We rent small robot arms to fruit packers by the season, and customers keep asking for a hand that picks mandarins without bruising them. I'd like our own soft, air-driven gripper with a contact sensor, so the controller knows when it has touched the fruit and roughly how firmly. It should pick fruit of 60 to 75 mm, rated for 130 g, wet or dry, and no finger should press harder than 3 N. Anything the fruit touches must be food-safe. Plan on 100 hands a year.

It bolts to an ISO 9409-1-50-4-M6 flange. Keep it under 400 g, no more than 200 mm from flange to fingertips, and inside a 150 mm circle when open, because it reaches into crates. The arm's cabinet already has the valves and a regulator, and gives us air at up to 1.2 bar through one 6 mm tube. It also has a 5 V supply and a 0 to 5 V analogue input for the sensor.

These things get treated badly. They get knocked against crates, wiped down with a damp cloth every night and swapped between arms by people who aren't technicians. I want the hand off the arm in five minutes with a hex key, and a worn finger changed on site without glue. Half a million grips before a finger wears out would make the rental sums work. Parts and assembly should stay under about €600 a hand at this volume, so be careful about tooling and about anything we'd have to buy three times over.

**Design reasoning**

**What the fruit asks for**

The rated fruit weighs 0.13 × 9.81 = 1.28 N. Wet peel is the hard case; I take friction of 0.3 there and 1.0 on dry peel. The 3 N limit caps the force from above, so the finger needs a force that air pressure bounds by itself. Opening for 75 mm fruit inside a 150 mm circle leaves room for slim fingers only.

**How many fingers**

I choose three, 120° apart. They centre round fruit, and all share one air line. At the sizes below, two fingers would lift about 1.4 N wet at full pressure, only a tenth above the load, and the fruit could roll about the line between them. A fourth adds another moulding, holder and set of fittings for lift that isn't needed.

The holders' tops stand on a 38.5 mm radius and lean 7°, so the fingers spread downward. Dead straight, the pads would stand 46 mm from the axis at the tips. I estimate that a vented finger keeps about 6° of curl, which takes 3.5 mm, and the sensor takes up to 1.3 mm. That leaves an opening of about 83 mm.

**A finger that curls one way**

Each finger is a silicone bellows, Shore 30 A, with one chamber. Its back can lengthen. Its pad can't, because a 2 mm silicone strip with a polyester ply closes the chamber there. Seven nylon half rings stop the ribs from swelling, so the air goes into bending.

Pressure acts on the chamber's section about the fabric. The first moment is 571 mm³ at a fold and 1,075 mm³ at a rib, 823 mm³ on average, which gives 82 N mm per bar. A plain chamber without lobes would have only the 571.

It takes about 0.25 bar to curl the finger onto the fruit. The rest presses, over 54.5 mm from the chamber's start to the contact:

- at 0.7 bar, 0.45 × 82 / 54.5 = 0.7 N
- at 0.95 bar, 0.70 × 82 / 54.5 = 1.05 N

A closer estimate gives 0.9 and 1.5 N; both need measuring. I size on the lower pair.

The pads bear below the fruit's middle, tilted about 23°, so they carry as well as rub. Three fingers on wet peel at 0.95 bar lift 3 × 1.05 × (sin 23° + 0.3 cos 23°) = 2.1 N. At 0.7 bar that falls to 1.4 N, too close to 1.28 N, so wet fruit is carried at 0.95 bar. The upper bound is the rib's full moment with no resistance from the rubber, on large fruit: 102 N mm / 48.5 mm = 2.1 N, below the 3 N limit. The supply's full 1.2 bar would make it 2.7 N. Fruit held higher shortens the arm, and at 0.95 bar the bound reaches 3 N at 102 / 3 = 34 mm from the chamber's start. The arm's program must therefore limit how far the hand is lowered over the fruit.

**Moulding a hollow finger without a lost core**

A closed bellows would need a core that is dissolved or torn out. I mould an open shell instead, cold from a cartridge, straight onto the primed bands. The core leaves through the open pad side and a pin forms the neck. One mould serves all 300 fingers a year.

The shell is moulded curved. It is then pressed into a straight cradle, which stretches its rim by 4 mm, and the flat strip is bonded in. That adds a careful manual step. Beside the rib lobes the bond's land is only 2.3 mm wide, and air loads it to about 0.095 × 7.2 / 2.3 = 0.3 MPa. That it bears this half a million times isn't shown; bonded samples have to be cycled first.

**Holding rubber without glue**

At 0.95 bar the air pulls the finger off its root with up to 0.095 × 254 mm² = 24 N. The neck's 2 mm wall is squeezed to 1.5 mm between an aluminium plug's 15 mm barbs and the holder's 18 mm bore, and a bead hooks behind the first barb. A circlip keeps the plug in the holder.

The holder is turned acetal, smooth enough for the neck to slide in. It is 22 mm across and sits in a split clamp with two M3 screws. A key in its flat sets height and direction, so a replacement finger goes in only one way.

**Base, column and the quick change**

The base carries three tilted half clamps, nut traps and a cable clip. Milled, it would need a set-up for each tilt. Sintered PA12 makes it in one piece with no tooling, and the clamp caps and bands are made the same way. This is where the cost aim decides the process.

The column is 22 mm hexagon aluminium bar. Its flats are ready-made sealing faces for the M5 fittings, and four cross drillings meet on the axis to share the air. A separate bore from below only saves weight.

Bolting the hand straight to the flange would mean handling four M6 screws at every swap. Instead a turned adapter stays on the arm. The column's 12 mm spigot plugs into it, a 3 mm dowel clocks it, and two M4 set screws enter a groove 1 mm deep, which also stops the hand from dropping out.

**A sensor that bends with the finger**

Only one finger has a sensor. Three would triple the film, lead and electronics, and the fingers share the same air anyway. The price is that contact on the other two goes unseen.

A 10 mm wide patch of pressure-sensitive rubber covers the pad from 81.5 to 100.2 mm below the holder's top, where fruit of this size bears. Four electrodes lie under it on an elastic film with wrinkled copper tracks. The film runs down the finger's side, close to the fabric. Its far edge is 4.3 mm from the fabric, so a full curl of about 95° stretches it by some 4.3 × 1.66 / 59.5 = 12%. An ordinary polyimide circuit wouldn't follow that. A 0.3 mm silicone skin seals the patch.

**Lead, board and air tubes**

A 2.6 mm lead leaves the root in a slack loop, passes a clip on the base and plugs into a small board on the column. The board filters and buffers the signal and takes 5 V. Its resin-printed housing shares two M3 screws with the board, and the lid snaps on. Three 4 mm polyurethane tubes run from column to holders. Fittings, tubes, connectors, circlips and screws are bought.

**Putting it together and keeping it running**

1. Mould each finger, bond its strip, fit plug and holder, and leak-test at 0.95 bar.
2. Build the sensor onto one finger.
3. Fit fittings, housing and board to the column, then the base.
4. Clamp in the fingers, push in the tubes and plug in the lead.
5. Bolt the adapter to the arm, plug in the hand, tighten the set screws and calibrate the sensor.

To change a finger, pull one tube and undo two screws. The sensor finger's lead also unclips and unplugs, and the new sensor has to be calibrated.

**Check against the brief**

- Fruit 60 to 75 mm: opening about 83 mm by estimate; grip at both ends of the range to be tested. An 80 mm fruit would have only 1.5 mm a side.
- 130 g: 2.1 N against 1.28 N wet at 0.95 bar, by estimate; to be tested. The arm's upward acceleration must stay below (2.1 − 1.28) / 0.13 = 6 m/s².
- At most 3 N a finger: met by estimate, 2.1 N with no resistance from the rubber, but only while the fruit bears more than 34 mm from the chamber's start.
- Food-safe contact: bellows and skin are food-grade silicone. The reinforced strip's certificate and the cleaning of folds and porous bands are to be tested. The wiring film, tapes and nylon bands lie exposed and need certificates too.
- Under 400 g: met by estimate, 320 g.
- 200 mm length: met, about 168 mm with straight fingers.
- 150 mm circle: met, about 125 mm with straight fingers.
- Flange: met, four M6 screws on a 50 mm circle, a 31.5 mm pilot and a 6 mm pin.
- Air: met, one 6 mm inlet, with the regulator set to 0.95 bar.
- Signal: to be tested against a load cell; I expect about 0 to 4 V from the 5 V supply.
- Knocks: the fingers give way; the printed clamps are to be tested.
- Damp wiping: to be tested. The housing is open around its sockets and must not be hosed. Its board needs a protective coating, which isn't specified yet.
- Five-minute swap: two set screws, one tube and one plug; to be timed.
- Finger change without glue: met, with spare fingers delivered in their holders. The clamp nuts can't turn, but they can drop out once the screws are removed. Over fruit that is a hazard, so the base's nut traps must be changed to retain them.
- Half a million grips: to be tested. The rim beside the strip stretches most and is where I expect the first tear.
- €600: not costed; parts, the mould's share and assembly hours have to be priced. Printed nylon, one finger mould, one sensor and one air line serve it.

design.py (build123d, millimetres) builds the pieces and their assembly, and ends with product, the parts list, where each made piece names the folder of its shop programs. Its other words: bodies: what moves as one, the first standing still; joins: how the copies of a body hold; joints: a tree, each at 0 in the pose drawn; after: joints that move first; loose: taken away before the rest moves; flexible: thin and springy; cables: drawn only; order: each copy with the way it comes from, and how far; show: about six seconds of the product at work; stands: false if it is held, hung or bolted down; mounted: what a wall, door or bench holds; tube: a soft hose that may be pinched shut; prop: only held or worked on; flexes: a piece that bends as the hinge; hosted: borne by the machine named in part_of; bends: pressed aside as the other moves; part_of: the larger machine; limbs: a latch, tab or flap that bends as part of its piece; yearly: how many are made in a year; spec: the ratings, loads, sizes and flows of such a product; drives: what moves each axis; tools: tool points with their payload. Part 1 of 2:

FILE: design.py
"""Soft pneumatic gripper: three banded silicone fingers, one of them with a stretchable contact sensor."""

import functools
import math

from build123d import *


# Hand. A finger's own frame has its origin on the holder's top, x toward the middle of the hand; s runs down the finger.
FINGERS = 3
ROOT_R, ROOT_Z, SPLAY = 38.5, 108, 7  # circle and height of the holders' tops, and their lean outward

# Finger. Its sections are measured from the spine, the plane on which the bands end.
# Food-grade silicone, Shore 30 A. The bellows is moulded onto its bands as an open shell. It is pressed into a straight cradle, which stretches its rim by 4 mm,
# and there closed with the flat strain limiter, which keeps the rim so long: the vented finger stands open, and 0.25 bar curls it as it is drawn.
SPINE = 1.5  # behind the holder's axis
WIDTH, SIDE = 22, 6.5  # SIDE: from the spine to the pad's face
BANDS, BAND_PITCH, BAND_FIRST, BAND_W, BAND_T, BAND_EDGE = 7, 9, 39, 5, 1.6, 0.3
BAND_S = [BAND_FIRST + k * BAND_PITCH for k in range(BANDS)]
FOLD_S = [s + BAND_PITCH / 2 for s in BAND_S[:-1]]
ROOT_END, TIP = 34.5, BAND_S[-1] + 7.5
CURL = [(ROOT_END, BAND_S[4], 180), (BAND_S[4], BAND_S[-1], 58)]  # from, to, radius of the spine as it grips
FOLD_R, RIB_R, FOLD_BLEND = 7.5, WIDTH / 2 - BAND_T, 0.6
TIP_DEPTH, EDGE_R = 10.2, 1.2
LIP, LIP_R, LIP_BLEND, LIP_LAND = 13, 3.6, 2.5, 0.3  # the root lip's front from the holder's axis, its rounding, and its blend into the pad
BAND_LEG, HOOK, HOOK_L = 0.5, 0.6, 1.4  # the silicone is moulded round a hook on each leg of a band
WALL, FLOOR = 1.8, 4.5  # the chamber's wall, and the rim on which the strain limiter lies
LOBE_R, LOBE_BACK, LOBE_W, LOBE_EDGE = 7.2, 1, 2, 0.5  # the chamber's lobe in each rib
CHAMBER_S, DUCT_D = (37.5, TIP - 3.5), 3  # above the chamber the root is solid, but for the air duct
NECK_D, NECK_BORE, NECK_TOP, NECK_FLOOR = 18, 14, 17, 25.5
BEAD_BORE, BEAD_L = 12.5, 2  # the neck's rim hooks behind the plug's first barb
LIMITER_W, LIMITER_T = 19, SIDE - FLOOR  # it lies in a rebate, which seals its cut edges
LIMITER_S = (27.5, TIP - 1.5)  # its upper end slides in a slot in the root: 10 deep as moulded, 6 deep as it is bonded in the cradle
FABRIC_X = FLOOR + LIMITER_T / 2  # the plane that keeps its length
CRADLE_STRETCH = 1.015  # the cradle holds the ribs this much further apart than their pitch on the spine

# Holder and root plug
HOLDER_D, HOLDER_L, SKIRT_L = 22, 26, 7
SEAM_S, SEAM_W, SEAM_DEPTH = 27, 0.8, 0.3  # turned line above the holder's foot
MOUTH_D, MOUTH_L = 19.2, 2  # the neck, swollen to 18.8 on the plug, enters by a cone of 17 degrees all round
STEM_D, STEM_PLAY, RECESS_DEPTH = 10, 0.1, 3
FLAT_S, FLAT_DEPTH = (4.5, 9.5), 1.5  # flat that clocks the holder and sets its height
PLUG_WAIST_D, PLUG_CORE_D, PLUG_BARB_D, PLUG_NOSE_D = 13.3, 14.4, 15, 12  # the barbs squeeze the neck's wall by a quarter
PLUG_BARBS, PLUG_BARB_L = 2, 3
PLUG_L = NECK_TOP + BEAD_L + PLUG_BARBS * PLUG_BARB_L
CLIP_T, CLIP_GROOVE, CLIP_SLOT = 1, 9.6, 1.1  # DIN 471 10 x 1
PORT_D, PORT_DRILL, PORT_DEPTH = 5, 4.2, 5.5  # M5 x 0.8 air ports
LEAD_IN = 0.5

# Base and clamps
CLAMP_D, CLAMP_H, CLAMP_GAP = 30, 12, 0.5  # the screws draw the gap shut, which squeezes the holder
KEY_T, KEY_PLAY = 2, 0.3  # key in the holder's flat
EAR_SPAN, EAR_TOP, CAP_EAR, BASE_EAR = 53, 2.5, 4, 8  # the ears' faces lie CAP_EAR behind and BASE_EAR before the holder's axis
EAR_R, EAR_BLEND, SCREW_Y, SCREW_S = 1, 1.5, 22.5, 6.5
HUB_D, HUB_Z, HUB_T = 50, 94, 8.5
ARM_W, ARM_REACH, ARM_BLEND = 28, 34, 5
M3, M3_CLEAR, M3_DRILL, HEAD_BORE, NUT_AF, NUT_DEPTH = 3, 3.4, 2.5, 6.2, 5.7, 2

# Manifold column and arm adapter
COLUMN_AF, COLUMN_L, SOCKET_DEPTH, SOCKET_PLAY = 22, 59, 2, 0.3
COLUMN_Z = HUB_Z + HUB_T - SOCKET_DEPTH
COLUMN_BORE, COLUMN_BORE_DEPTH = 9, 40
BOLT_R, BOLT_START, BOLT_GRIP, THREAD_DEPTH, TAP_HOLE_DEPTH = 8, 90, 4, 7, 9
SPIGOT_D, SPIGOT_H, PIN_D, PIN_R, PIN_DEPTH = 12, 14, 3, 8.7, 4
# The adapter is bolted to the arm first. The finished hand plugs into its sleeve, where two set screws clamp the spigot by its groove.
SLEEVE_D, SLEEVE_H, SET_Z, SET_ANGLES = 26, 10, 5, (0, 90)
SET_D, SET_DRILL, SET_L, GROOVE_D, GROOVE_W = 4, 3.3, 8, 10, 4.3
PORT_Z = 48
PORT_ANGLES = [180 + 360 / FINGERS * k for k in range(FINGERS)] + [0]  # one toward each finger, then the inlet
ADAPTER_D, ADAPTER_T, PILOT_D, PILOT_H = 63, 6, 31.5, 3  # ISO 9409-1-50-4-M6
ARM_PCD, ARM_START, ARM_HOLE, ARM_PIN = 50, 45, 6.6, 6  # ISO 9409-1-50-4-M6
PILOT_PLAY, SPIGOT_PLAY, PIN_PLAY, PIN_PRESS, ARM_PIN_PRESS = 0.02, 0.04, 0.2, 0.01, 0.02
ADAPTER_Z = COLUMN_Z + COLUMN_L + SLEEVE_H

# Air. Fittings of the miniature series: tube, across flats, height of the body, depth that the tube goes in
BRANCH, INLET = (4, 8, 11.5, 12), (6, 10, 12.5, 13)
FITTING_THREAD, FITTING_HEX_H, FITTING_COLLAR, FITTING_BORE = 3.5, 3, 2, 2.5
TUBE_BORE, TUBE_LEAN, TUBE_RADII = 2.5, 22, (15, 12)  # the tube bends to a radius of 10

# Sensor unit
FILM_T, STRIP_X, STRIP_TOP = 0.5, (1.2, 5.2), 26.5
# Fruit of 80 mm bears from s = 86 on, the mandarin at 92 and fruit of 60 mm up to 98: the sensor covers all that, to the fingertip.
TONGUE_S, TONGUE_W, PADDLE_W = 81.5, 5, 12  # the film's way round the pad's edge, and its paddle with the electrodes
SENSOR_S, SENSOR_W, SENSOR_T = (TONGUE_S, TIP - 0.3), 10, 0.5
SKIN_S, SKIN_T = (TONGUE_S - 4.5, TIP + 0.5), 0.3
ELECTRODE_W, ELECTRODE_PITCH, TRACK_STAGGER = 1.4, 2, 1  # four bare electrodes, two on each track, in turn
ELECTRODE_Y = [(k - 1.5) * ELECTRODE_PITCH for k in range(4)]
TAIL_X, TAIL_S, TAIL_T = (5.2, 9.5), (27, 33), 0.8  # terminal tail on the lip, from the holder's axis
WRAP_T, WRAP_W, ROOT_WRAP_S = 0.5, 4, 29
TRACK_D, TRACK_X = 0.4, (2.8, 4.2)
LEAD_D, CORE_D, CORE_PITCH = 2.6, 1, 2
PAD_AT, POTTING_R, POTTING_H = (0.6, -2), 3.2, 6  # the pads' middle on the tail, and the bead of silicone that holds the lead there
GRIP_AT, GRIP_W, GRIP_L, GRIP_H, GRIP_SEAT, GRIP_MOUTH = (-13, -16.5, HUB_Z + HUB_T + 2.3), 6, 3, 4.4, 2.2, 1.7  # the lead's clip on the base

# Sensor board and its amber housing. Their frame has z out of the column's face and y upward.
BOX, BOX_H, BOX_WALL, BOX_R, BOX_Z, LID_T = 28, 15, 1.5, 3, 128.5, 1.5
LID_EDGE, LID_PLAY, LID_RIM_T, LID_RIM_H, WINDOW_PLAY = 0.8, 0.2, 1.2, 2.8, 0.4
CATCH, CATCH_LAND, CATCH_L, CATCH_Z = 0.4, 0.3, 8, BOX_H - 1.2  # the lid snaps into the upper and the lower wall; a blade in the joint bows one free
CATCH_PLAY, CATCH_ROOM = 0.1, 0.2  # the groove's room round the catch, and past its barb
NOTCH_R = 1.2  # round floor of the sockets' notches, where the walls flex as the lid snaps on
BOARD, BOARD_T, BOARD_R, BOARD_Z, BOARD_HOLE, BOARD_SCREW_Y = 24, 1.6, 1, 8, 3.2, 8
BOARD_SCREWS = [(0, BOARD_SCREW_Y), (0, -BOARD_SCREW_Y)]
BOSS_D, SADDLE_W, SADDLE_H, SADDLE_PLAY = 6.5, 19, 2, 0.15  # the saddle straddles the column's flat
PEG_Y, PEG_D, PEG_H, PEG_PLAY = 2, 3, 2.5, 0.3  # the peg sets the housing's height, one way up
SOCKET_L, SOCKET_H, PLUG_OUT, PLUG_GRIP = 7.6, 4.8, 2, 0.06  # JST PH, 2 mm pitch, side entry
SOCKET_MOUTH = BOX / 2 + 1  # both mouths stand out of the free sides, so that two fingers pinch a plug's head
SENSOR_SOCKET = (SOCKET_MOUTH, -7.5, 90)  # middle of the mouth, and the turn that faces it outward
SIGNAL_SOCKET = (-SOCKET_MOUTH, 0, -90)

FRUIT_D, FRUIT_H, FRUIT_X = 68, 46, 1.4  # the mandarin that it holds

UP, DOWN = (Align.CENTER, Align.CENTER, Align.MIN), (Align.CENTER, Align.CENTER, Align.MAX)
ROOTS = [Rot(0, 0, 360 / FINGERS * k) * Pos(-ROOT_R, 0, ROOT_Z) * Rot(0, SPLAY, 0) for k in range(FINGERS)]
BOX_PLACE = Location(Plane((-COLUMN_AF / 2, 0, BOX_Z), x_dir=(0, -1, 0), z_dir=(-1, 0, 0)))


def station(s):
    """The frame on the spine, s down the finger: x toward the pad, z back toward the root."""
    place = Pos(-SPINE, 0, -min(s, ROOT_END))
    for start, end, radius in CURL:
        turn = math.degrees(min(max(s - start, 0), end - start) / radius)
        place = place * Pos(radius, 0, 0) * Rot(0, -turn, 0) * Pos(-radius, 0, 0)
    return place * Pos(0, 0, -max(s - CURL[-1][1], 0))


def on_finger(s, x=0, y=0):
    return (station(s) * Pos(x, y, 0)).position


def along_spine(section, first, last, mode=Mode.ADD):
    """Runs a section down the finger: extruded where the spine is straight, revolved where it curls."""
    for start, end, radius in [(0, ROOT_END, None), *CURL, (CURL[-1][1], math.inf, None)]:
        start, end = max(start, first), min(end, last)
        if end > start and radius:
            axis = Axis(on_finger(start, radius), (0, -1, 0))
            revolve(station(start) * section, axis, math.degrees((end - start) / radius), mode=mode)
        elif end > start:
            extrude(station(start) * section, end - start, dir=-Plane(station(start)).z_dir, mode=mode)


def d_section(radius, front, centre=0):
    """A half round toward the back, with straight sides forward to x = front."""
    with BuildSketch() as section:
        with BuildLine():
            ThreePointArc((centre, radius), (centre - radius, 0), (centre, -radius))
            Polyline((centre, -radius), (front, -radius), (front, radius), (centre, radius))
        make_face()
    return section.sketch


def strip_section(back, front, width, y=0, edge=0):
    with BuildSketch() as section:
        with Locations(((back + front) / 2, y)):
            Rectangle(front - back, width)
        if edge:
            fillet(section.vertices().group_by(Axis.X)[-1], edge)
    return section.sketch


def band_section(outer=WIDTH / 2):
    with BuildSketch() as section:
        add(d_section(outer, BAND_LEG))
        add(d_section(RIB_R, BAND_LEG), mode=Mode.SUBTRACT)
        with Locations(*[(BAND_LEG - HOOK_L / 2, side * RIB_R) for side in (1, -1)]):
            RectangleRounded(HOOK_L, 2 * HOOK, HOOK / 2)
    return section.sketch


def bellows():
    """The folds with the seven ribs, blended where they meet."""
    with BuildPart() as back:
        along_spine(d_section(FOLD_R, FLOOR), HOLDER_L + SKIRT_L, BAND_S[-1])
        for s in BAND_S:
            extrude(station(s) * d_section(RIB_R, FLOOR), BAND_W / 2, both=True)
        roots = [(station(s) * Pos(0, 0, z)) for s in BAND_S for z in (BAND_W / 2, -BAND_W / 2)][:-1]
        fillet([back.edges().sort_by_distance((root * Pos(-FOLD_R, 0, 0)).position)[0] for root in roots], FOLD_BLEND)
    return back.part


@functools.cache
def finger_outside():
    back, lip = bellows(), root_lip()
    with BuildPart() as body:
        last_rib = BAND_S[-1] + BAND_W / 2
        along_spine(strip_section(0, SIDE, WIDTH), ROOT_END, last_rib)
        add(back)
        along_spine(d_section(WIDTH / 2, SIDE, WIDTH / 2 - TIP_DEPTH), last_rib, TIP)
        end = body.faces().sort_by_distance(on_finger(TIP + 1, -3))[0]
        fillet(end.edges().sort_by_distance(on_finger(TIP, SIDE))[1:], EDGE_R)
        for side in (1, -1):  # the pad's long edges
            with BuildSketch(mode=Mode.PRIVATE) as corner:
                add(strip_section(SIDE - EDGE_R, SIDE + 1, 2 * EDGE_R, side * WIDTH / 2))
                add(strip_section(0, SIDE, WIDTH, edge=EDGE_R), mode=Mode.SUBTRACT)
            along_spine(corner.sketch, CHAMBER_S[0], TIP + 1, Mode.SUBTRACT)
        for s in BAND_S:  # room of the bands' legs and hooks
            extrude(station(s) * band_section(WIDTH / 2 + 1), BAND_W / 2, both=True, mode=Mode.SUBTRACT)
        add(lip)
        with Locations((0, 0, -NECK_TOP)):
            Cylinder(NECK_D / 2, HOLDER_L - NECK_TOP, align=DOWN)
        with Locations((0, 0, -HOLDER_L)):  # the collar that leans on the holder's skirt
            Cylinder(MOUTH_D / 2, SKIRT_L, align=DOWN)
        chamfer(body.edges().sort_by(Axis.Z)[-1], LEAD_IN)
    return body.part


def root_lip():
    """The block on which the holder stands, with the round lip toward the middle of the hand."""
    with BuildPart() as lip:
        with Locations((-SPINE, 0, -HOLDER_L)):
            Box(SPINE + LIP, WIDTH, ROOT_END - HOLDER_L, align=(Align.MIN, Align.CENTER, Align.MAX))
        fillet(lip.faces().sort_by(Axis.X)[-1].edges(), LIP_R)
        under = (SIDE - SPINE + LIP_LAND + LIP_BLEND, -ROOT_END)
        land, inside = on_finger(ROOT_END + LIP_BLEND, SIDE + LIP_LAND), on_finger(ROOT_END + LIP_BLEND, FLOOR)
        with BuildSketch(Plane.XZ):
            with BuildLine():
                TangentArc(under, (land.X, land.Z), tangent=(-1, 0))
                Polyline((land.X, land.Z), (inside.X, inside.Z), (FLOOR - SPINE, -ROOT_END), under)
            make_face()
        extrude(amount=WIDTH / 2, both=True)
    return lip.part


def neck_socket(top=NECK_TOP):
    # The plug's socket, and the air duct from it to the chamber
    with BuildPart() as room:
        with Locations((0, 0, -top)):
            Cylinder(BEAD_BORE / 2, NECK_TOP + BEAD_L - top, align=DOWN)
            Cylinder(DUCT_D / 2, BAND_FIRST - top, align=DOWN)
        with Locations((0, 0, -NECK_TOP - BEAD_L)):
            Cylinder(NECK_BORE / 2, NECK_FLOOR - NECK_TOP - BEAD_L, align=DOWN)
    return room.part


@functools.cache
def chamber():
    # One air chamber with a lobe in each rib, open toward the pad, and the strain limiter's rebate and slot
    with BuildPart() as lobe:
        extrude(d_section(LOBE_R, FABRIC_X, -LOBE_BACK), LOBE_W / 2, both=True)
        fillet(lobe.edges().filter_by(Plane.XY).filter_by(lambda e: e.center().X < FLOOR - 1), LOBE_EDGE)
    with BuildPart() as room:
        along_spine(d_section(FOLD_R - WALL, FLOOR), *CHAMBER_S)
        with Locations(*map(station, BAND_S)):
            add(lobe.part)
        along_spine(strip_section(FLOOR - 0.1, SIDE + 1, 2 * (FOLD_R - WALL)), *CHAMBER_S)
        along_spine(strip_section(FLOOR, SIDE + 1, LIMITER_W), CHAMBER_S[0], LIMITER_S[1])
        along_spine(strip_section(FLOOR, SIDE, LIMITER_W), LIMITER_S[0], CHAMBER_S[0])
    return room.part


def make_strain_limiter():
    # The pad: silicone sheet with one ply of polyester fabric in its middle, which bends without stretching or tiring
    with BuildPart() as limiter:
        along_spine(strip_section(FLOOR, SIDE, LIMITER_W), *LIMITER_S)
    return limiter.part


@functools.cache
def make_finger():
    outside, rooms = finger_outside(), [chamber(), neck_socket()]
    with BuildPart() as finger:
        add(outside)
        for room in rooms:
            add(room, mode=Mode.SUBTRACT)
    return finger.part


def make_band():
    with BuildPart() as band:
        extrude(band_section(), BAND_W / 2, both=True)
        rims = band.edges().filter_by(Plane.XY).filter_by(lambda e: min(math.hypot(v.X, v.Y) for v in e.vertices()) > RIB_R + 1)
        chamfer(rims, BAND_EDGE)
    return band.part


def holder_bore():
    """Radius and z up the neck's seat, from the skirt's end."""
    end, mouth, neck = -HOLDER_L - SKIRT_L, MOUTH_D / 2, NECK_D / 2
    return [(mouth + BAND_EDGE, end), (mouth, end + BAND_EDGE), (mouth, -HOLDER_L), (neck, MOUTH_L - HOLDER_L), (neck, -NECK_TOP),
            (STEM_D / 2 + LEAD_IN, -NECK_TOP), (STEM_D / 2, LEAD_IN - NECK_TOP)]


def make_holder():
    length = HOLDER_L + SKIRT_L
    with BuildPart() as holder:
        Cylinder(HOLDER_D / 2, length, align=DOWN)
        Cylinder(NECK_D / 2, RECESS_DEPTH, align=DOWN, mode=Mode.SUBTRACT)
        rims = holder.edges().filter_by(GeomType.CIRCLE).group_by(Axis.Z)
        chamfer([*rims[0], *rims[-1]], LEAD_IN)
        with BuildSketch(Plane.XZ):
            Polygon((0, 0), (0, -length), *holder_bore(), (STEM_D / 2, 0), align=None)
            with Locations((HOLDER_D / 2, -SEAM_S)):
                Rectangle(2 * SEAM_DEPTH, SEAM_W)
        revolve(axis=Axis.Z, mode=Mode.SUBTRACT)
        with Locations((-SPINE, 0, -HOLDER_L)):  # the inner half makes room for the finger's lip
            Box(HOLDER_D, HOLDER_D, SKIRT_L, align=(Align.MIN, Align.CENTER, Align.MAX), mode=Mode.SUBTRACT)
        with Locations((HOLDER_D / 2 - FLAT_DEPTH, 0, -FLAT_S[0])):
            Box(HOLDER_D, HOLDER_D, FLAT_S[1] - FLAT_S[0], align=(Align.MIN, Align.CENTER, Align.MAX), mode=Mode.SUBTRACT)
    return holder.part


def plug_outline():
    """Radius and z down the outside of the root plug."""
    stem, groove, waist, core, barb = (d / 2 for d in (STEM_D - STEM_PLAY, CLIP_GROOVE, PLUG_WAIST_D, PLUG_CORE_D, PLUG_BARB_D))
    points = [(stem - 0.3, 0), (stem, -0.3), (stem, CLIP_SLOT - RECESS_DEPTH), (groove, CLIP_SLOT - RECESS_DEPTH), (groove, -RECESS_DEPTH)]
    points += [(stem, -RECESS_DEPTH), (stem, -NECK_TOP), (waist, -NECK_TOP)]
    for k in range(PLUG_BARBS):
        z = -NECK_TOP - BEAD_L - k * PLUG_BARB_L
        points += [(core, z + 1), (core, z)] if k else [(waist, z)]
        points += [(barb, z), (barb, z - 0.5)]
    return points + [(PLUG_NOSE_D / 2, -PLUG_L)]


def make_root_plug():
    with BuildPart() as plug:
        with BuildSketch(Plane.XZ):
            Polygon((0, 0), (0, -PLUG_L), *plug_outline()[::-1], align=None)
        revolve(axis=Axis.Z)
        Cylinder(PORT_DRILL / 2, PLUG_L, align=DOWN, mode=Mode.SUBTRACT)
        Cylinder(PORT_D / 2, PORT_DEPTH, align=DOWN, mode=Mode.SUBTRACT)
    return plug.part


def clamp_half(side, ear):
    """Half a clamp ring with its two ears: side 1 lies toward the middle of the hand."""
    with BuildPart() as half:
        Cylinder(CLAMP_D / 2, CLAMP_H, align=DOWN)
        with BuildSketch(Plane.YZ):
            with Locations((0, -(EAR_TOP + CLAMP_H) / 2)):
                RectangleRounded(EAR_SPAN, CLAMP_H - EAR_TOP, EAR_R)
        extrude(amount=side * ear)
        split(bisect_by=Plane.YZ.offset(side * CLAMP_GAP / 2), keep=Keep.TOP if side > 0 else Keep.BOTTOM)
        upright = half.edges().filter_by(Axis.Z).filter_by_position(Axis.Y, -CLAMP_D / 2, CLAMP_D / 2)
        fillet(upright.filter_by(lambda e: abs(e.center().X - side * ear) < 0.01), EAR_BLEND)
        with Locations((0, SCREW_Y, -SCREW_S), (0, -SCREW_Y, -SCREW_S)):
            Cylinder(M3_CLEAR / 2, CLAMP_D, rotation=(0, 90, 0), mode=Mode.SUBTRACT)
    return half.part


def clamp_seat():
    radius = HOLDER_D / 2
    with BuildPart() as seat:
        with BuildSketch(Plane.XZ):
            mouth = radius + LEAD_IN
            Polygon((0, -2 * CLAMP_H), (mouth, -2 * CLAMP_H), (mouth, -CLAMP_H), (radius, LEAD_IN - CLAMP_H), (radius, -LEAD_IN), (mouth, 0), (0, 0), align=None)
        revolve(axis=Axis.Z)
    return seat.part


def make_clamp_cap():
    with BuildPart() as cap:
        add(clamp_half(-1, CAP_EAR))
        add(clamp_seat(), mode=Mode.SUBTRACT)
    return cap.part


def make_base():
    half, seat = clamp_half(1, BASE_EAR), clamp_seat()
    with BuildPart() as base:
        with BuildSketch(Plane.XY.offset(HUB_Z)) as hub:
            Circle(HUB_D / 2)
            with PolarLocations(0, FINGERS, 180):
                Rectangle(ARM_REACH, ARM_W, align=(Align.MIN, Align.CENTER))
            fillet(hub.vertices().filter_by(lambda v: math.hypot(v.X, v.Y) < HUB_D / 2 + 0.1), ARM_BLEND)
        extrude(amount=HUB_T)
        chamfer(base.edges().group_by(Axis.Z)[0], LEAD_IN)
        with Locations(*ROOTS):
            add(half)
            add(seat, mode=Mode.SUBTRACT)
            with Locations((HOLDER_D / 2 - FLAT_DEPTH + KEY_PLAY, 0, -sum(FLAT_S) / 2)):
                Box(KEY_T, HOLDER_D / 2, FLAT_S[1] - FLAT_S[0] - 2 * KEY_PLAY, align=(Align.MIN, Align.CENTER, Align.CENTER))
        with BuildSketch(*[Plane(root * Pos(BASE_EAR, y, -SCREW_S) * Rot(0, 90, 0)) for root in ROOTS for y in (SCREW_Y, -SCREW_Y)]):
            RegularPolygon(NUT_AF / 2, 6, major_radius=False, rotation=30)  # nut traps
        extrude(amount=-NUT_DEPTH, mode=Mode.SUBTRACT)
        with BuildSketch(Plane.XY.offset(COLUMN_Z)):  # socket that centres and clocks the column
            RegularPolygon(COLUMN_AF / 2 + SOCKET_PLAY, 6, major_radius=False, rotation=30)
        extrude(amount=SOCKET_DEPTH, mode=Mode.SUBTRACT)
        with Locations(Plane((0, 0, HUB_Z), x_dir=(1, 0, 0), z_dir=(0, 0, -1))):
            with PolarLocations(BOLT_R, 3, -BOLT_START):
                CounterBoreHole(M3_CLEAR / 2, HEAD_BORE / 2, COLUMN_Z - HUB_Z - BOLT_GRIP)
        with BuildSketch(Plane.YZ.offset(GRIP_AT[0])):
            with Locations((GRIP_AT[1], HUB_Z + HUB_T)):
                Rectangle(GRIP_W, GRIP_H, align=(Align.CENTER, Align.MIN))
            with Locations((GRIP_AT[1], GRIP_AT[2])):
                Circle(GRIP_SEAT / 2, mode=Mode.SUBTRACT)
                Rectangle(GRIP_MOUTH, GRIP_H, align=(Align.CENTER, Align.MIN), mode=Mode.SUBTRACT)
            with Locations((GRIP_AT[1], HUB_Z + HUB_T + GRIP_H)):  # lead-in
                RegularPolygon(GRIP_MOUTH, 4, mode=Mode.SUBTRACT)
        extrude(amount=GRIP_L / 2, both=True)
    return base.part


def port_place(angle):
    """On the column's face, z out of the port."""
    return Rot(0, 0, angle) * Pos(COLUMN_AF / 2, 0, PORT_Z) * Rot(0, 90, 0)


def set_screw_place(angle):
    """In the adapter's frame: on the sleeve's outside, z outward."""
    return Rot(0, 0, angle) * Pos(SLEEVE_D / 2, 0, SET_Z - SLEEVE_H) * Rot(0, 90, 0)


def make_manifold():
    with BuildPart() as column:
        with BuildSketch():
            RegularPolygon(COLUMN_AF / 2, 6, major_radius=False, rotation=30)
        extrude(amount=COLUMN_L)
        with Locations((0, 0, COLUMN_L)):
            Cylinder((SPIGOT_D - SPIGOT_PLAY) / 2, SPIGOT_H, align=UP)
        chamfer(column.edges().sort_by(Axis.Z)[-1], LEAD_IN)
        with Locations((0, 0, COLUMN_L + SET_Z)):
            Cylinder(SPIGOT_D / 2, GROOVE_W, mode=Mode.SUBTRACT)
            Cylinder(GROOVE_D / 2, GROOVE_W)
        Cylinder(COLUMN_BORE / 2, COLUMN_BORE_DEPTH, align=UP, mode=Mode.SUBTRACT)
        with Locations(Rot(0, 180, 0)):
            with PolarLocations(BOLT_R, 3, BOLT_START):
                Cylinder(M3 / 2, THREAD_DEPTH, align=DOWN, mode=Mode.SUBTRACT)
                Cylinder(M3_DRILL / 2, TAP_HOLE_DEPTH, align=DOWN, mode=Mode.SUBTRACT)
        with Locations((0, -PIN_R, COLUMN_L)):
            Cylinder((PIN_D - PIN_PRESS) / 2, PIN_DEPTH, align=DOWN, mode=Mode.SUBTRACT)
        with Locations(*map(port_place, PORT_ANGLES)):
            Cylinder(PORT_D / 2, PORT_DEPTH, align=DOWN, mode=Mode.SUBTRACT)
            Cylinder(PORT_DRILL / 2, COLUMN_AF / 2, align=DOWN, mode=Mode.SUBTRACT)
        with Locations(Pos(0, 0, -COLUMN_Z) * BOX_PLACE):
            with Locations(*BOARD_SCREWS):  # tapped through into the lightening bore
                Cylinder(M3 / 2, COLUMN_AF / 2, align=DOWN, mode=Mode.SUBTRACT)
            with Locations((0, PEG_Y)):
                Cylinder(PEG_D / 2, PEG_H + 0.5, align=DOWN, mode=Mode.SUBTRACT)
    return column.part


def make_arm_adapter():
    with BuildPart() as adapter:
        Cylinder(ADAPTER_D / 2, ADAPTER_T, align=UP)
        Cylinder(SLEEVE_D / 2, SLEEVE_H, align=DOWN)
        with Locations((0, 0, ADAPTER_T)):
            Cylinder((PILOT_D - PILOT_PLAY) / 2, PILOT_H, align=UP)
        Hole(SPIGOT_D / 2)
        rims = adapter.edges().filter_by(GeomType.CIRCLE).group_by(Axis.Z)
        chamfer([*rims[0], *[level.sort_by(SortBy.RADIUS)[-1] for level in rims[1:]]], LEAD_IN)
        with PolarLocations(ARM_PCD / 2, 4, ARM_START):
            Cylinder(ARM_HOLE / 2, ADAPTER_T, align=UP, mode=Mode.SUBTRACT)
        with Locations((0, ARM_PCD / 2)):
            Cylinder((ARM_PIN - ARM_PIN_PRESS) / 2, ADAPTER_T, align=UP, mode=Mode.SUBTRACT)
        with Locations((0, -PIN_R, -SLEEVE_H)):
            Cylinder((PIN_D + PIN_PLAY) / 2, PIN_DEPTH + 1, align=UP, mode=Mode.SUBTRACT)
        with Locations(*map(set_screw_place, SET_ANGLES)):
            Cylinder(SET_D / 2, SET_L, align=DOWN, mode=Mode.SUBTRACT)
    return adapter.part


def make_fitting(tube, across, height, insert):
    """Miniature push-in fitting, M5 x 0.8, seated on z = 0."""
    with BuildPart() as fitting:
        Cylinder(across / 2 - 0.1, height, align=UP)
        chamfer(fitting.edges().sort_by(Axis.Z)[-1], 0.4)
        with BuildSketch():
            RegularPolygon(across / 2, 6, major_radius=False)
        extrude(amount=FITTING_HEX_H)
        Cylinder(PORT_D / 2, FITTING_THREAD, align=DOWN)
        Cylinder(FITTING_BORE / 2, 2 * height, mode=Mode.SUBTRACT)
        with Locations((0, 0, height)):
            Cylinder(tube / 2, insert - FITTING_COLLAR, align=DOWN, mode=Mode.SUBTRACT)
            Cylinder(tube / 2 + 0.6, 4, align=DOWN, mode=Mode.SUBTRACT)
        with Locations((0, 0, height - 2)):
            Cylinder(tube / 2 + 1, 2, align=DOWN, mode=Mode.SUBTRACT)
    return fitting.part


def make_release_collar(tube, across, height, insert):
    with BuildPart() as collar:
        with Locations((0, 0, height + FITTING_COLLAR)):
            Cylinder(across / 2 - 0.5, 1.2, align=DOWN)
            Cylinder(tube / 2 + 0.6, FITTING_COLLAR + 3, align=DOWN)
        with Locations((0, 0, height - 2)):
            Cylinder(tube / 2 + 0.95, 1, align=DOWN)
        Cylinder(tube / 2, height + FITTING_COLLAR, align=UP, mode=Mode.SUBTRACT)
    return collar.part


def make_branch_tube():
    """From the first finger's fitting up, out and over into the manifold."""
    stop = BRANCH[2] + FITTING_COLLAR - BRANCH[3]
    (out, over), lean, splay = TUBE_RADII, math.radians(TUBE_LEAN), math.radians(SPLAY)
    rise = out * (math.sin(splay) + math.sin(lean)) + over * (1 + math.sin(lean))
    straight = (COLUMN_Z + PORT_Z - rise - ROOT_Z) / math.cos(splay)
    start, way = Vector(-ROOT_R, ROOT_Z), Vector(math.sin(splay), math.cos(splay))
    with BuildLine() as path:
        first = Line(start + way * stop, start + way * straight)
        second = JernArc(first @ 1, way, out, SPLAY + TUBE_LEAN)
        third = JernArc(second @ 1, second % 1, over, -90 - TUBE_LEAN)
        Line(third @ 1, (-COLUMN_AF / 2 - stop, COLUMN_Z + PORT_Z))
    with BuildPart() as tube:
        with BuildSketch(Plane(ROOTS[0] * Pos(0, 0, stop))):
            Circle(BRANCH[0] / 2)
            Circle(TUBE_BORE / 2, mode=Mode.SUBTRACT)
        sweep(path=Plane.XZ * path.wire())
    return tube.part


def make_wiring_film():
    """Elastic film that carries the two wrinkled copper tracks: down the finger's side, then round the pad's edge to the electrodes."""
    side, bend = -WIDTH / 2, (SIDE - EDGE_R, EDGE_R - WIDTH / 2)
    first, last = TONGUE_S - TONGUE_W / 2, TONGUE_S + TONGUE_W / 2
    with BuildSketch() as tongue:
        with BuildLine():
            Polyline((bend[0], side), (STRIP_X[1], side), (STRIP_X[1], side - FILM_T), (bend[0], side - FILM_T))
            RadiusArc((bend[0], side - FILM_T), (SIDE + FILM_T, bend[1]), -EDGE_R - FILM_T)
            Polyline((SIDE + FILM_T, bend[1]), (SIDE + FILM_T, 0), (SIDE, 0), (SIDE, bend[1]))
            RadiusArc((SIDE, bend[1]), (bend[0], side), EDGE_R)
        make_face()
    with BuildPart() as film:
        along_spine(strip_section(*STRIP_X, FILM_T, side - FILM_T / 2), STRIP_TOP, last)
        along_spine(tongue.sketch, first, last)
        along_spine(strip_section(SIDE, SIDE + FILM_T, PADDLE_W), first, TIP)
        with Locations((STRIP_X[0] - SPINE, side, -STRIP_TOP)):  # the tab under the terminal tail
            Box(TAIL_X[1] - STRIP_X[0] + SPINE, FILM_T, TAIL_S[1] - STRIP_TOP, align=(Align.MIN, Align.MAX, Align.MAX))
    return film.part


def electrode_ways():
    """The copper on the paddle as (y, s) runs: the track that turns off first feeds the second and fourth electrode, the other the first and third."""
    first, second, third, fourth = ELECTRODE_Y
    edge, upper, lower, end = -PADDLE_W / 2, TONGUE_S - TRACK_STAGGER, TONGUE_S + TRACK_STAGGER, TIP - ELECTRODE_PITCH / 2
    return [
        [(edge, upper), (fourth, upper), (fourth, end)], [(second, upper), (second, end - ELECTRODE_PITCH)],
        [(edge, lower), (first, lower), (first, end), (third, end), (third, lower)]]


def make_sensing_rubber():
    # Carbon-filled silicone, whose resistance falls as it is pressed
    with BuildPart() as rubber:
        along_spine(strip_section(SIDE + FILM_T, SIDE + FILM_T + SENSOR_T, SENSOR_W), *SENSOR_S)
    return rubber.part


def make_terminal_tail():
    with BuildPart() as tail:
        with BuildSketch():
            RectangleRounded(TAIL_X[1] - TAIL_X[0], TAIL_S[1] - TAIL_S[0], 0.5)
        extrude(amount=TAIL_T)
    return tail.part


def make_lead_potting():
    """In the tail's frame: it stands on the tail, and on the root wrap where that crosses it."""
    with BuildPart() as bead:
        with Locations((PAD_AT[0], PAD_AT[1] + 1, TAIL_T)):
            Cylinder(POTTING_R, POTTING_H, align=UP)
        fillet(bead.edges().sort_by(Axis.Z)[-1], POTTING_R - 0.4)
        with Locations((0, sum(TAIL_S) / 2 - ROOT_WRAP_S, TAIL_T)):
            Box(4 * POTTING_R, WRAP_W, WRAP_T, align=UP, mode=Mode.SUBTRACT)
    return bead.part


def tape_section(outline):
    """Tape drawn tight round an outline."""
    with BuildSketch() as section:
        add(outline)
        offset(amount=WRAP_T)
        add(outline, mode=Mode.SUBTRACT)
    return section.sketch


def make_root_wrap():
    """Round the holder's skirt, the film, the terminal tail and the lip."""
    half, over_tail, corner = WIDTH / 2, -WIDTH / 2 - FILM_T - TAIL_T, LIP - LIP_R
    leaves = Vector(0, -half).rotate(Axis.Z, -24)
    with BuildSketch() as outline:
        with BuildLine():
            ThreePointArc((0, half), (-half, 0), leaves)
            Polyline(leaves, (STRIP_X[0] - SPINE, -half - FILM_T), (TAIL_X[0], over_tail), (TAIL_X[1], over_tail), (LIP - 0.6, 1 - half), (LIP, LIP_R - half - 0.4), (LIP, half - LIP_R))
            RadiusArc((LIP, half - LIP_R), (corner, half), -LIP_R)
            Line((corner, half), (0, half))
        make_face()
    with BuildPart() as wrap:
        extrude(tape_section(outline.sketch), WRAP_W / 2, both=True)
    return wrap.part


def make_band_wrap():
    """Round the sixth band, from the finger's far side to the film."""
    half, over_film, leaves = WIDTH / 2, -WIDTH / 2 - FILM_T, Vector(0, -WIDTH / 2).rotate(Axis.Z, -12)
    with BuildSketch() as outline:
        with BuildLine():
            ThreePointArc((0, half), (-half, 0), leaves)
            Polyline(leaves, (STRIP_X[0], over_film), (SIDE, over_film), (SIDE, half), (0, half))
        make_face()
    with BuildPart() as wrap:
        extrude(tape_section(outline.sketch), WRAP_W / 2, both=True)
        split(bisect_by=Plane.YZ.offset(STRIP_X[1]), keep=Keep.BOTTOM)
        with Locations((STRIP_X[0] + 1.2, 0)):
            Box(SIDE, WIDTH, WRAP_W, align=(Align.MIN, Align.MAX, Align.CENTER), mode=Mode.SUBTRACT)
    return wrap.part


def make_sensor_skin():
    """A coat of silicone that buries paddle and sensing rubber: it bonds to the pad all round them, and to the fingertip's end."""
    layers, top, width = [make_wiring_film(), make_sensing_rubber()], SIDE + FILM_T + SENSOR_T + SKIN_T, WIDTH - 2 * EDGE_R
    with BuildPart() as skin:
        along_spine(strip_section(SIDE, top, width), *SKIN_S)
        along_spine(strip_section(FLOOR, SIDE, width - 2), TIP, SKIN_S[1])
        fillet(skin.edges().sort_by_distance(on_finger(SKIN_S[0], top))[0], EDGE_R)
        fillet(skin.edges().sort_by_distance(on_finger(SKIN_S[1], top))[0], 2 * SKIN_T)
        for layer in layers:
            add(layer, mode=Mode.SUBTRACT)
    return skin.part


def socket_place(x, y, turn):
    """In the housing's frame: origin on the board under the socket's mouth, -y out of the mouth."""
    return Pos(x, y, BOARD_Z + BOARD_T) * Rot(0, 0, turn)


def socket_width(pins):
    return 2 * pins + 1.9


def socket_notches():
    """Cuts down to the board, open toward the lid, through which the sockets stand out"""
    for socket, pins in ((SENSOR_SOCKET, 2), (SIGNAL_SOCKET, 3)):
        with BuildSketch(Plane(socket_place(*socket) * Pos(0, 0, -NOTCH_R) * Rot(90, 0, 0))) as notch:
            Rectangle(socket_width(pins) + 2 * WINDOW_PLAY, BOX_H - BOARD_Z - BOARD_T + NOTCH_R, align=(Align.CENTER, Align.MIN))
            fillet(notch.vertices().group_by(Axis.Y)[0], NOTCH_R)
        extrude(notch.sketch, -SOCKET_L, mode=Mode.SUBTRACT)


def lid_catches(play, room, mode):
    """A ridge along the upper and the lower wall, with a square catch and a long lead-in"""
    rim, crest = BOX / 2 - BOX_WALL - LID_PLAY, BOX / 2 - BOX_WALL + CATCH + play
    corners = [(rim, BOX_H - LID_RIM_H), (crest, CATCH_Z - CATCH_LAND - play), (crest, CATCH_Z + room), (rim, CATCH_Z + room)]
    with BuildSketch(Plane.YZ) as ridges:
        Polygon(*corners, align=None)
        mirror(about=Plane.YZ)
    return extrude(ridges.sketch, CATCH_L / 2 + play, both=True, mode=mode)


def make_board_housing():
    with BuildPart() as housing:
        with BuildSketch():
            RectangleRounded(BOX, BOX, BOX_R)
        extrude(amount=BOX_H)
        with BuildSketch(Plane.XY.offset(BOX_WALL)):
            RectangleRounded(BOX - 2 * BOX_WALL, BOX - 2 * BOX_WALL, BOX_R - BOX_WALL)
        extrude(amount=BOX_H, mode=Mode.SUBTRACT)
        with Locations(*BOARD_SCREWS):
            Cylinder(BOSS_D / 2, BOARD_Z, align=UP)
            Cylinder(M3_CLEAR / 2, BOARD_Z, align=UP, mode=Mode.SUBTRACT)
        with BuildSketch(Plane.XZ):
            Rectangle(SADDLE_W, SADDLE_H, align=(Align.CENTER, Align.MAX))
            with Locations((0, -COLUMN_AF / 2)):
                RegularPolygon(COLUMN_AF / 2 + SADDLE_PLAY, 6, major_radius=False, mode=Mode.SUBTRACT)
        extrude(amount=BOX / 2 - BOX_R, both=True)
        with Locations((0, PEG_Y)):
            Cylinder((PEG_D - PEG_PLAY) / 2, PEG_H, align=DOWN)
        chamfer(housing.edges().sort_by(Axis.Z)[0], 0.4)
        socket_notches()
        lid_catches(CATCH_PLAY, CATCH_ROOM, Mode.SUBTRACT)
    return housing.part


def make_board_lid():
    inside = BOX - 2 * (BOX_WALL + LID_PLAY)
    with BuildPart() as lid:
        with BuildSketch(Plane.XY.offset(BOX_H)):
            RectangleRounded(BOX, BOX, BOX_R)
        extrude(amount=LID_T)
        chamfer(lid.edges().group_by(Axis.Z)[-1], LID_EDGE)
        with BuildSketch(Plane.XY.offset(BOX_H)):  # rim that centres it
            RectangleRounded(inside, inside, BOX_R - BOX_WALL)
            RectangleRounded(inside - 2 * LID_RIM_T, inside - 2 * LID_RIM_T, 0.5, mode=Mode.SUBTRACT)
        extrude(amount=-LID_RIM_H)
        socket_notches()
        lid_catches(0, 0, Mode.ADD)
    return lid.part


def make_sensor_board():
    with BuildPart() as board:
        with BuildSketch():
            RectangleRounded(BOARD, BOARD, BOARD_R)
            with Locations(*BOARD_SCREWS):
                Circle(BOARD_HOLE / 2, mode=Mode.SUBTRACT)
        extrude(amount=BOARD_T)
    return board.part


def make_socket(pins):  # JST PH
    with BuildPart() as socket:
        Box(socket_width(pins), SOCKET_L, SOCKET_H, align=(Align.CENTER, Align.MIN, Align.MIN))
        with Locations((0, 0, 0.5)):
            Box(socket_width(pins) - 1, 5, SOCKET_H - 1, align=(Align.CENTER, Align.MIN, Align.MIN), mode=Mode.SUBTRACT)
        with Locations((0, 0, SOCKET_H)):  # keyway
            Box(1.2, 3, 1, align=(Align.CENTER, Align.MIN, Align.CENTER), mode=Mode.SUBTRACT)
    return socket.part


def make_lead_plug():  # JST PH
    with BuildPart() as plug:
        with Locations((0, 0, 0.5)):
            Box(socket_width(2) - 1 + PLUG_GRIP, 5, SOCKET_H - 1, align=(Align.CENTER, Align.MIN, Align.MIN))
        with Locations((0, 0, SOCKET_H / 2)):
            Box(socket_width(2) - 0.1, PLUG_OUT, SOCKET_H - 0.3, align=(Align.CENTER, Align.MAX, Align.CENTER))
        with Locations((0, 0, SOCKET_H - 0.5)):  # key
            Box(1, 2.8, 0.35, align=(Align.CENTER, Align.MIN, Align.MIN))
    return plug.part


def make_cap_screw(length, d=M3, head=5.5, key=2.5):
    """ISO 4762"""
    with BuildPart() as screw:
        Cylinder(head / 2, d, align=UP)
        Cylinder(d / 2, length, align=DOWN)
        rims = screw.edges().filter_by(GeomType.CIRCLE).sort_by(Axis.Z)
        chamfer([rims[0], rims[-1]], d / 10)
        with BuildSketch(Plane.XY.offset(d)):
            RegularPolygon(key / 2, 6, major_radius=False)
        extrude(amount=-0.55 * d, mode=Mode.SUBTRACT)
    return screw.part


def make_set_screw():
    """ISO 4026 M4"""
    with BuildPart() as screw:
        Cylinder(SET_D / 2, SET_L, align=DOWN)
        chamfer(screw.edges().sort_by(Axis.Z)[0], 0.5)
        with BuildSketch():
            RegularPolygon(2 / 2, 6, major_radius=False)
        extrude(amount=-2.5, mode=Mode.SUBTRACT)
    return screw.part


def make_lock_nut():
    """ISO 10511 M3"""
    with BuildPart() as nut:
        with BuildSketch():
            RegularPolygon(5.5 / 2, 6, major_radius=False)
        extrude(amount=2.4)
        Cylinder(5.2 / 2, 4, align=UP)
        chamfer(nut.edges().sort_by(Axis.Z)[-1], 0.4)
        Hole(M3 / 2)
    return nut.part


def make_dowel(d, length):
    """ISO 2338"""
    with BuildPart() as dowel:
        Cylinder(d / 2, length, align=UP)
        chamfer(dowel.edges().filter_by(GeomType.CIRCLE), d / 10)
    return dowel.part


def make_circlip():
    """DIN 471 10 x 1"""
    inner, lug, back, gap, wide = CLIP_GROOVE / 2, 3.3, 1.8, 2.4, 3
    across = (gap + wide) / 2
    with BuildPart() as ring:
        with BuildSketch():
            with Locations((0, 0.2 * back)):
                Circle(inner + 0.8 * back)
            with Locations((-across, -0.6 * inner), (across, -0.6 * inner)):
                Rectangle(wide, inner + lug, align=(Align.CENTER, Align.MAX))
            Circle(inner + lug, mode=Mode.INTERSECT)
            Circle(inner, mode=Mode.SUBTRACT)
            Rectangle(gap, inner + 2 * lug, align=(Align.CENTER, Align.MAX), mode=Mode.SUBTRACT)
            with Locations((-across, -6), (across, -6)):
                Circle(0.75, mode=Mode.SUBTRACT)
        extrude(amount=CLIP_T)
    return ring.part


def make_mandarin():
    r, h, full = FRUIT_D / 2, FRUIT_H / 2, 2 / 2.2  # a little fuller than an ellipse
    turns = [math.radians(a) for a in range(-75, 90, 15)]
    with BuildPart() as fruit:
        with BuildSketch(Plane.XZ):
            with BuildLine():
                Spline((0, -h), *[(r * math.cos(a) ** full, math.copysign(h * abs(math.sin(a)) ** full, a)) for a in turns], (0, h), tangents=[(1, 0), (-1, 0)])
                Line((0, h), (0, -h))
            make_face()
        revolve(axis=Axis.Z)
    return fruit.part

SENSOR_FINGER = ROOTS[0]
TAIL = SENSOR_FINGER * Pos(sum(TAIL_X) / 2, -WIDTH / 2 - FILM_T, -sum(TAIL_S) / 2) * Rot(90, 0, 0)
PORTS = [Pos(0, 0, COLUMN_Z) * port_place(angle) for angle in PORT_ANGLES]
EARS = [root * Pos(0, y, -SCREW_S) for root in ROOTS for y in (SCREW_Y, -SCREW_Y)]
BOLTS = [Rot(0, 0, BOLT_START + 120 * k) * Pos(BOLT_R, 0, 0) for k in range(3)]
SET_SCREWS = [Pos(0, 0, ADAPTER_Z) * set_screw_place(angle) for angle in SET_ANGLES]
ARM_BOLTS = [Rot(0, 0, ARM_START + 90 * k) * Pos(ARM_PCD / 2, 0, ADAPTER_Z) * Rot(180, 0, 0) for k in range(4)]

if __name__ == "__main__":
    finger, limiter, band = make_finger(), make_strain_limiter(), make_band()
    holder, plug, circlip, cap = make_holder(), make_root_plug(), make_circlip(), make_clamp_cap()
    fitting, collar, tube = make_fitting(*BRANCH), make_release_collar(*BRANCH), make_branch_tube()
    long_screw, column_screw, arm_screw = make_cap_screw(16), make_cap_screw(10), make_cap_screw(12, 6, 10, 5)
    set_screw, nut = make_set_screw(), make_lock_nut()
    assembly = Compound(children=[
        make_base(),  # Base-1
        Pos(0, 0, COLUMN_Z) * make_manifold(),  # Manifold-1
        Pos(0, 0, ADAPTER_Z) * make_arm_adapter(),  # Arm adapter-1
        *[root * cap for root in ROOTS],  # Clamp cap
        *[root * holder for root in ROOTS],  # Holder
        *[root * plug for root in ROOTS],  # Root plug
        *[root * Pos(0, 0, -RECESS_DEPTH) * circlip for root in ROOTS],  # Circlip
        *[root * finger for root in ROOTS],  # Finger
        *[root * limiter for root in ROOTS],  # Strain limiter
        *[root * station(s) * band for root in ROOTS for s in BAND_S],  # Band
        *[ear * Pos(-CAP_EAR, 0, 0) * Rot(0, -90, 0) * long_screw for ear in EARS],  # Clamp screw
        *[ear * Pos(BASE_EAR - NUT_DEPTH, 0, 0) * Rot(0, 90, 0) * Rot(0, 0, 30) * nut for ear in EARS],  # Clamp nut
        *[bolt * Pos(0, 0, COLUMN_Z - BOLT_GRIP) * Rot(180, 0, 0) * column_screw for bolt in BOLTS],  # Column screw
        *[place * set_screw for place in SET_SCREWS],  # Set screw
        Pos(0, -PIN_R, COLUMN_Z + COLUMN_L - PIN_DEPTH) * make_dowel(PIN_D, 8),  # Column dowel-1
        Pos(0, ARM_PCD / 2, ADAPTER_Z) * make_dowel(ARM_PIN, 10),  # Arm dowel-1
        *[bolt * arm_screw for bolt in ARM_BOLTS],  # Arm screw
        *[place * fitting for place in ROOTS + PORTS[:FINGERS]],  # Branch fitting
        *[place * collar for place in ROOTS + PORTS[:FINGERS]],  # Branch collar
        PORTS[-1] * make_fitting(*INLET),  # Inlet fitting-1
        PORTS[-1] * make_release_collar(*INLET),  # Inlet collar-1
        *[Rot(0, 0, 360 / FINGERS * k) * tube for k in range(FINGERS)],  # Branch tube
        SENSOR_FINGER * make_wiring_film(),  # Wiring film-1
        SENSOR_FINGER * make_sensing_rubber(),  # Sensing rubber-1
        TAIL * make_terminal_tail(),  # Terminal tail-1
        SENSOR_FINGER * make_sensor_skin(),  # Sensor skin-1
        SENSOR_FINGER * Pos(0, 0, -ROOT_WRAP_S) * make_root_wrap(),  # Root wrap-1
        SENSOR_FINGER * station(BAND_S[5]) * make_band_wrap(),  # Band wrap-1
        TAIL * make_lead_potting(),  # Lead potting-1
        BOX_PLACE * make_board_housing(),  # Board housing-1
        BOX_PLACE * Pos(0, 0, BOARD_Z) * make_sensor_board(),  # Sensor board-1
        BOX_PLACE * make_board_lid(),  # Board lid-1
        *[BOX_PLACE * Pos(x, y, BOARD_Z + BOARD_T) * long_screw for x, y in BOARD_SCREWS],  # Board screw
        BOX_PLACE * socket_place(*SENSOR_SOCKET) * make_socket(2),  # Sensor socket-1
        BOX_PLACE * socket_place(*SIGNAL_SOCKET) * make_socket(3),  # Signal socket-1
        BOX_PLACE * socket_place(*SENSOR_SOCKET) * make_lead_plug(),  # Lead plug-1
        Pos(FRUIT_X, 0, FRUIT_H / 2) * make_mandarin(),  # Mandarin-1
    ])


def copies(name, numbers):
    return [f"{name}-{n}" for n in numbers]


def point(place, x=0, y=0, z=0):
    return [round(v, 3) for v in (place * Pos(x, y, z)).position]


def way(place, x=0, y=0, z=0):
    return [round(v, 5) for v in (place * Pos(x, y, z)).position - place.position]


def fitting_entry(tube, grams):
    name = f"miniature push-in pneumatic fitting M5, {tube} mm tube, straight, 10 bar"
    thread = {"male": True, "d": PORT_D, "pitch": 0.8, "from": [0, 0, 0], "to": [0, 0, -FITTING_THREAD]}
    return {"bought": name, "material": "brass", "finish": "nickel", "grams": grams, "threads": [thread]}, {"bought": name, "material": "pom", "finish": "black plastic", "grams": 0.1}


BRANCH_FITTING, BRANCH_COLLAR = fitting_entry(BRANCH[0], 3)
INLET_FITTING, INLET_COLLAR = fitting_entry(INLET[0], 4.5)
NUMBERS = range(1, FINGERS + 1)
SILICONE, BLACK, AMBER, PINK, YELLOW = "translucent #c4bfa6 plastic", "black plastic", "#8a6220 plastic", "#a48a88 plastic", "#b8901c plastic"

TIP_FOLD, NEUTRAL, CONTACT_S = FOLD_S[3], 1, 92
HOLD_BAR, PEAK_BAR = 0.7, 0.95


def first_moment(radius, centre=0):
    """Of a section of the chamber, about the strain limiter's fabric."""
    return math.pi * radius**2 / 2 * (FABRIC_X - centre) + 2 * radius**3 / 3 + 2 * radius * (FLOOR - centre) * (FABRIC_X - (FLOOR + centre) / 2)


MOMENT = (first_moment(FOLD_R - WALL) + first_moment(LOBE_R, -LOBE_BACK)) / 2 / 1e4  # N m a bar: a bellows acts by the mean of fold and lobe
CURL_RANGE, TIP_RANGE = [-15, 25], [-15, 40]
PAYLOAD = 0.13
TIP_Z = on_finger(TIP_FOLD, -3).Z
TIP_AT = (on_finger(TIP_FOLD, NEUTRAL).X, 0, TIP_Z)
ROOT_AT = on_finger(CHAMBER_S[0], NEUTRAL)


def bands(n, first, last):
    return copies("Band", range(BANDS * (n - 1) + first, BANDS * (n - 1) + last + 1))


def tip_limb(name, of, n, carried=()):
    root = ROOTS[n - 1]
    return {"name": name, "of": of, "box": [[-30, -20, -2 * TIP], [40, 20, TIP_Z]], "at": point(root, *TIP_AT), "axis": way(root, y=-1), "range": TIP_RANGE, "with": list(carried)}


def finger_steps(n):
    root = ROOTS[n - 1]
    up, down = way(root, z=1), way(root, z=-1)
    return [
        {"group": f"finger {n}", "steps": [
            {"put": bands(n, 1, BANDS)},  # in their pockets in the mould
            {"put": [f"Finger-{n}"], "in_place": "poured"},
            # In the straight cradle: the limiter's end goes into its slot, and the strip is rolled down into the rebate on fresh silicone.
            {"put": [f"Strain limiter-{n}"], "from": way(root * station(TIP), x=0.2, z=-1), "travel": 25},
            {"group": f"plug {n}", "steps": [{"put": [f"Root plug-{n}"]}, {"put": [f"Branch fitting-{n}", f"Branch collar-{n}"], "from": up, "travel": 10}]},
            {"put": [f"@plug {n}"], "from": up, "travel": 20},
            {"put": [f"Holder-{n}"], "from": up, "travel": 50},
            {"put": [f"Circlip-{n}"], "from": up, "travel": 20},
            *(SENSOR_STEPS if n == 1 else []),
        ]},
        {"put": copies("Clamp nut", (2 * n - 1, 2 * n)), "from": way(root, x=1), "travel": 3},
        {"put": [f"@finger {n}"], "from": way(root, x=-1), "travel": 40},
        {"put": [f"Clamp cap-{n}"], "from": way(root, x=-1), "travel": 25},
        {"put": copies("Clamp screw", (2 * n - 1, 2 * n)), "from": way(root, x=-1), "travel": 20},
        {"put": [f"Branch tube-{n}"], "in_place": "threaded"},  # bent by hand and pushed into both fittings
    ]


SENSOR_UNIT = ["Wiring film-1", "Sensing rubber-1", "Sensor skin-1", "Root wrap-1", "Band wrap-1", "Terminal tail-1", "Lead potting-1"]
SENSOR_STEPS = [
    {"put": ["Wiring film-1"], "from": [0, -1, 0], "travel": 25},  # with the finger curled by 0.25 bar, in mid-stroke
    {"put": ["Terminal tail-1"], "from": [0, -1, 0], "travel": 10},
    {"put": ["Sensing rubber-1"], "from": way(SENSOR_FINGER * station(CONTACT_S), x=1), "travel": 10},
    {"put": ["Sensor skin-1"], "in_place": "poured"},
    {"put": ["Root wrap-1", "Band wrap-1"], "in_place": "wound"},
    {"put": ["Lead potting-1"], "in_place": "poured"},
]
LEAD_PLUG = BOX_PLACE * socket_place(*SENSOR_SOCKET) * Pos(0, -PLUG_OUT, SOCKET_H / 2)


# The lead's sheath runs from its potting in a slack loop past the clamp to its clip; its two cores go on to the terminal tail and the plug.
SHEATH = [
    ("finger 1", point(TAIL, PAD_AT[0] + 0.5, PAD_AT[1] + 0.5, 4), [0.3, -0.9, 0.3]),
    ("base", (-33, -22, 80), [-0.15, -0.7, 0.7]),
    ("base", (-34.5, -28, 87.5), [0, -0.45, 0.9]),
    ("base", (-31, -30.5, 97.5), [0.6, 0.15, 0.8]),
    ("base", (-24, -22.5, 104.3), [0.55, 0.8, 0.2]),
    ("base", (GRIP_AT[0] - GRIP_L / 2, *GRIP_AT[1:]), [1, 0, 0]),
    ("base", (GRIP_AT[0] + GRIP_L / 2, *GRIP_AT[1:]), [1, 0, 0])]
PLUG_LOOP = [("base", (-5, -21, 110.5), [0, -0.6, 0.8]), ("base", (-16, -27, 119.5), [-0.95, 0, 0.3])]  # slack to draw the plug


def lead_way(places, side=0):
    return [[body, [x + side * CORE_D / 2, y, z], heading] for body, (x, y, z), heading in places]


def core_way(side):
    pad = point(TAIL, PAD_AT[0] + side * CORE_PITCH / 2, PAD_AT[1], TAIL_T + CORE_D / 2)
    return [["finger 1", pad, [0, -1, 0]], *lead_way(SHEATH + PLUG_LOOP, side), ["base", point(LEAD_PLUG, side * CORE_PITCH / 2), way(LEAD_PLUG, y=1)]]


def on_film(s, x, y, /, **heading):
    place = SENSOR_FINGER * station(s)
    return ["finger 1", point(place, x, y), way(place, **heading)]


def track_way(x, stagger, electrode):
    """On the film: from its pad under the terminal tail down the finger's side, round the pad's edge, and in under the sensing rubber to its electrodes."""
    side, face, pad, turn = -WIDTH / 2 - FILM_T, SIDE + FILM_T, sum(TAIL_S) / 2 - stagger, TONGUE_S + stagger
    return [
        on_film(pad, TAIL_X[1] + SPINE - 1, side, x=-1), on_film(pad, TAIL_X[0] + SPINE, side, x=-1),
        *[on_film(s, x, side, z=-1) for s in (ROOT_END, BAND_S[1], BAND_S[3], BAND_S[4], turn - 1.5)],
        on_film(turn, SIDE - EDGE_R, side, x=1), on_film(turn, face, EDGE_R - WIDTH / 2, y=1),
        on_film(turn, face, electrode - 1, y=1), on_film(TONGUE_S + TONGUE_W / 2, face, electrode, z=-1)]


def pose(curl, tip):
    return {**{f"finger {n} curl": curl for n in NUMBERS}, **{f"{layer} {n} tip": tip for layer in ("finger", "limiter") for n in NUMBERS}, "film tip": tip}


# Vented, the pads clear 83 mm: no vacuum is needed to pick or let go. A vacuum of 0.15 bar spreads them further, to let fruit out sideways.
VENTED, SPREAD = pose(-5, TIP_RANGE[0]), pose(-10, TIP_RANGE[0])

product = {
    "name": "Soft pneumatic gripper with a stretchable contact sensor",
    "yearly": 100,
    "pieces": {
        "Base": {"folder": "base", "material": "PA12", "finish": BLACK},
        "Clamp cap": {"folder": "clamp_cap", "material": "PA12", "finish": BLACK},
        "Holder": {"folder": "holder", "material": "acetal (POM)", "finish": BLACK},
        "Root plug": {"folder": "root_plug", "material": "aluminium 6061-T6", "finish": "aluminium"},
        "Finger": {"folder": "finger", "material": "silicone", "finish": SILICONE, "flexible": True},
        "Strain limiter": {"folder": "strain_limiter", "material": "silicone", "finish": SILICONE, "flexible": True},  # fabric-reinforced sheet
        "Band": {"folder": "band", "material": "PA12", "finish": BLACK},
        "Manifold": {"folder": "manifold", "material": "aluminium 6061-T6", "finish": "#1c1c1e anodised"},
        "Arm adapter": {"folder": "arm_adapter", "material": "aluminium 6061-T6", "finish": "#1c1c1e anodised"},
        "Wiring film": {"folder": "wiring_film", "material": "silicone", "finish": "#c79f88 plastic", "flexible": True},
        "Sensing rubber": {"folder": "sensing_rubber", "material": "silicone", "finish": "black rubber"},
        "Board housing": {"folder": "board_housing", "material": "resin", "finish": AMBER},
        "Board lid": {"folder": "board_lid", "material": "resin", "finish": AMBER},
        "Sensor board": {"folder": "sensor_board", "material": "FR4", "finish": "green plastic"},
        "Terminal tail": {"bought": "polyimide terminal tail with stiffener, 2 pads", "material": "polyimide", "finish": "#d9b36a plastic", "grams": 0.05},
        "Root wrap": {"bought": "self-adhesive silicone tape 4 x 0.5, pink, 90 long", "flexible": True, "material": "silicone", "finish": PINK, "grams": 0.2},
        "Band wrap": {"bought": "self-adhesive silicone tape 4 x 0.5, pink, 40 long", "material": "silicone", "finish": PINK, "grams": 0.1},
        "Sensor skin": {"bought": "food-grade silicone coating, clear, 0.4 ml", "material": "silicone", "finish": SILICONE, "grams": 0.44},
        "Lead potting": {"bought": "food-grade silicone adhesive, 0.15 ml", "material": "silicone", "finish": PINK, "grams": 0.17},
        "Branch tube": {"bought": "polyurethane air tube 4 x 2.5, 8 bar", "material": "TPU", "finish": "#9fa6ad plastic", "grams": 0.6, "tube": BRANCH[0]},
        "Branch fitting": BRANCH_FITTING, "Branch collar": BRANCH_COLLAR, "Inlet fitting": INLET_FITTING, "Inlet collar": INLET_COLLAR,
        "Sensor socket": {"bought": "JST PH socket, 2 pins, side entry, 100 V 2 A", "material": "PA6", "finish": "white plastic", "grams": 0.2},
        "Signal socket": {"bought": "JST PH socket, 3 pins, side entry, 100 V 2 A", "material": "PA6", "finish": "white plastic", "grams": 0.25},
        "Lead plug": {"bought": "JST PH plug, 2 pins, keyed, 100 V 2 A", "material": "PA6", "finish": "white plastic", "grams": 0.1},
        "Circlip": {"bought": "shaft circlip DIN 471 10 x 1, groove 9.6 x 1.1", "material": "stainless spring steel 301", "finish": "stainless steel", "grams": 0.43},
        "Clamp screw": {"bought": "ISO4762 M3x16", "finish": "stainless steel"},
        "Board screw": {"bought": "ISO4762 M3x16", "finish": "stainless steel"},
        "Set screw": {"bought": "ISO4026 M4x8", "finish": "stainless steel"},  # with thread lock
        "Column screw": {"bought": "ISO4762 M3x10", "finish": "stainless steel"},  # with thread lock
        "Arm screw": {"bought": "ISO4762 M6x12", "finish": "stainless steel", "hosted": True},  # with thread lock
        "Clamp nut": {"bought": "ISO10511 M3", "finish": "stainless steel"},
        "Column dowel": {"bought": "ISO2338 3x8", "finish": "stainless steel"},
        "Arm dowel": {"bought": "ISO2338 6x10", "finish": "stainless steel"},
        "Mandarin": {"bought": f"mandarin {FRUIT_D} x {FRUIT_H}", "material": "fruit", "finish": "#e87a0a plastic", "grams": 125, "prop": True},
    },
    "bodies": {
        "base": ["Base-1"],
        **{f"finger {n}": [f"Finger-{n}", f"Strain limiter-{n}", *bands(n, 1, BANDS), *(SENSOR_UNIT if n == 1 else [])] for n in NUMBERS},
        "fruit": ["Mandarin-1"],
    },
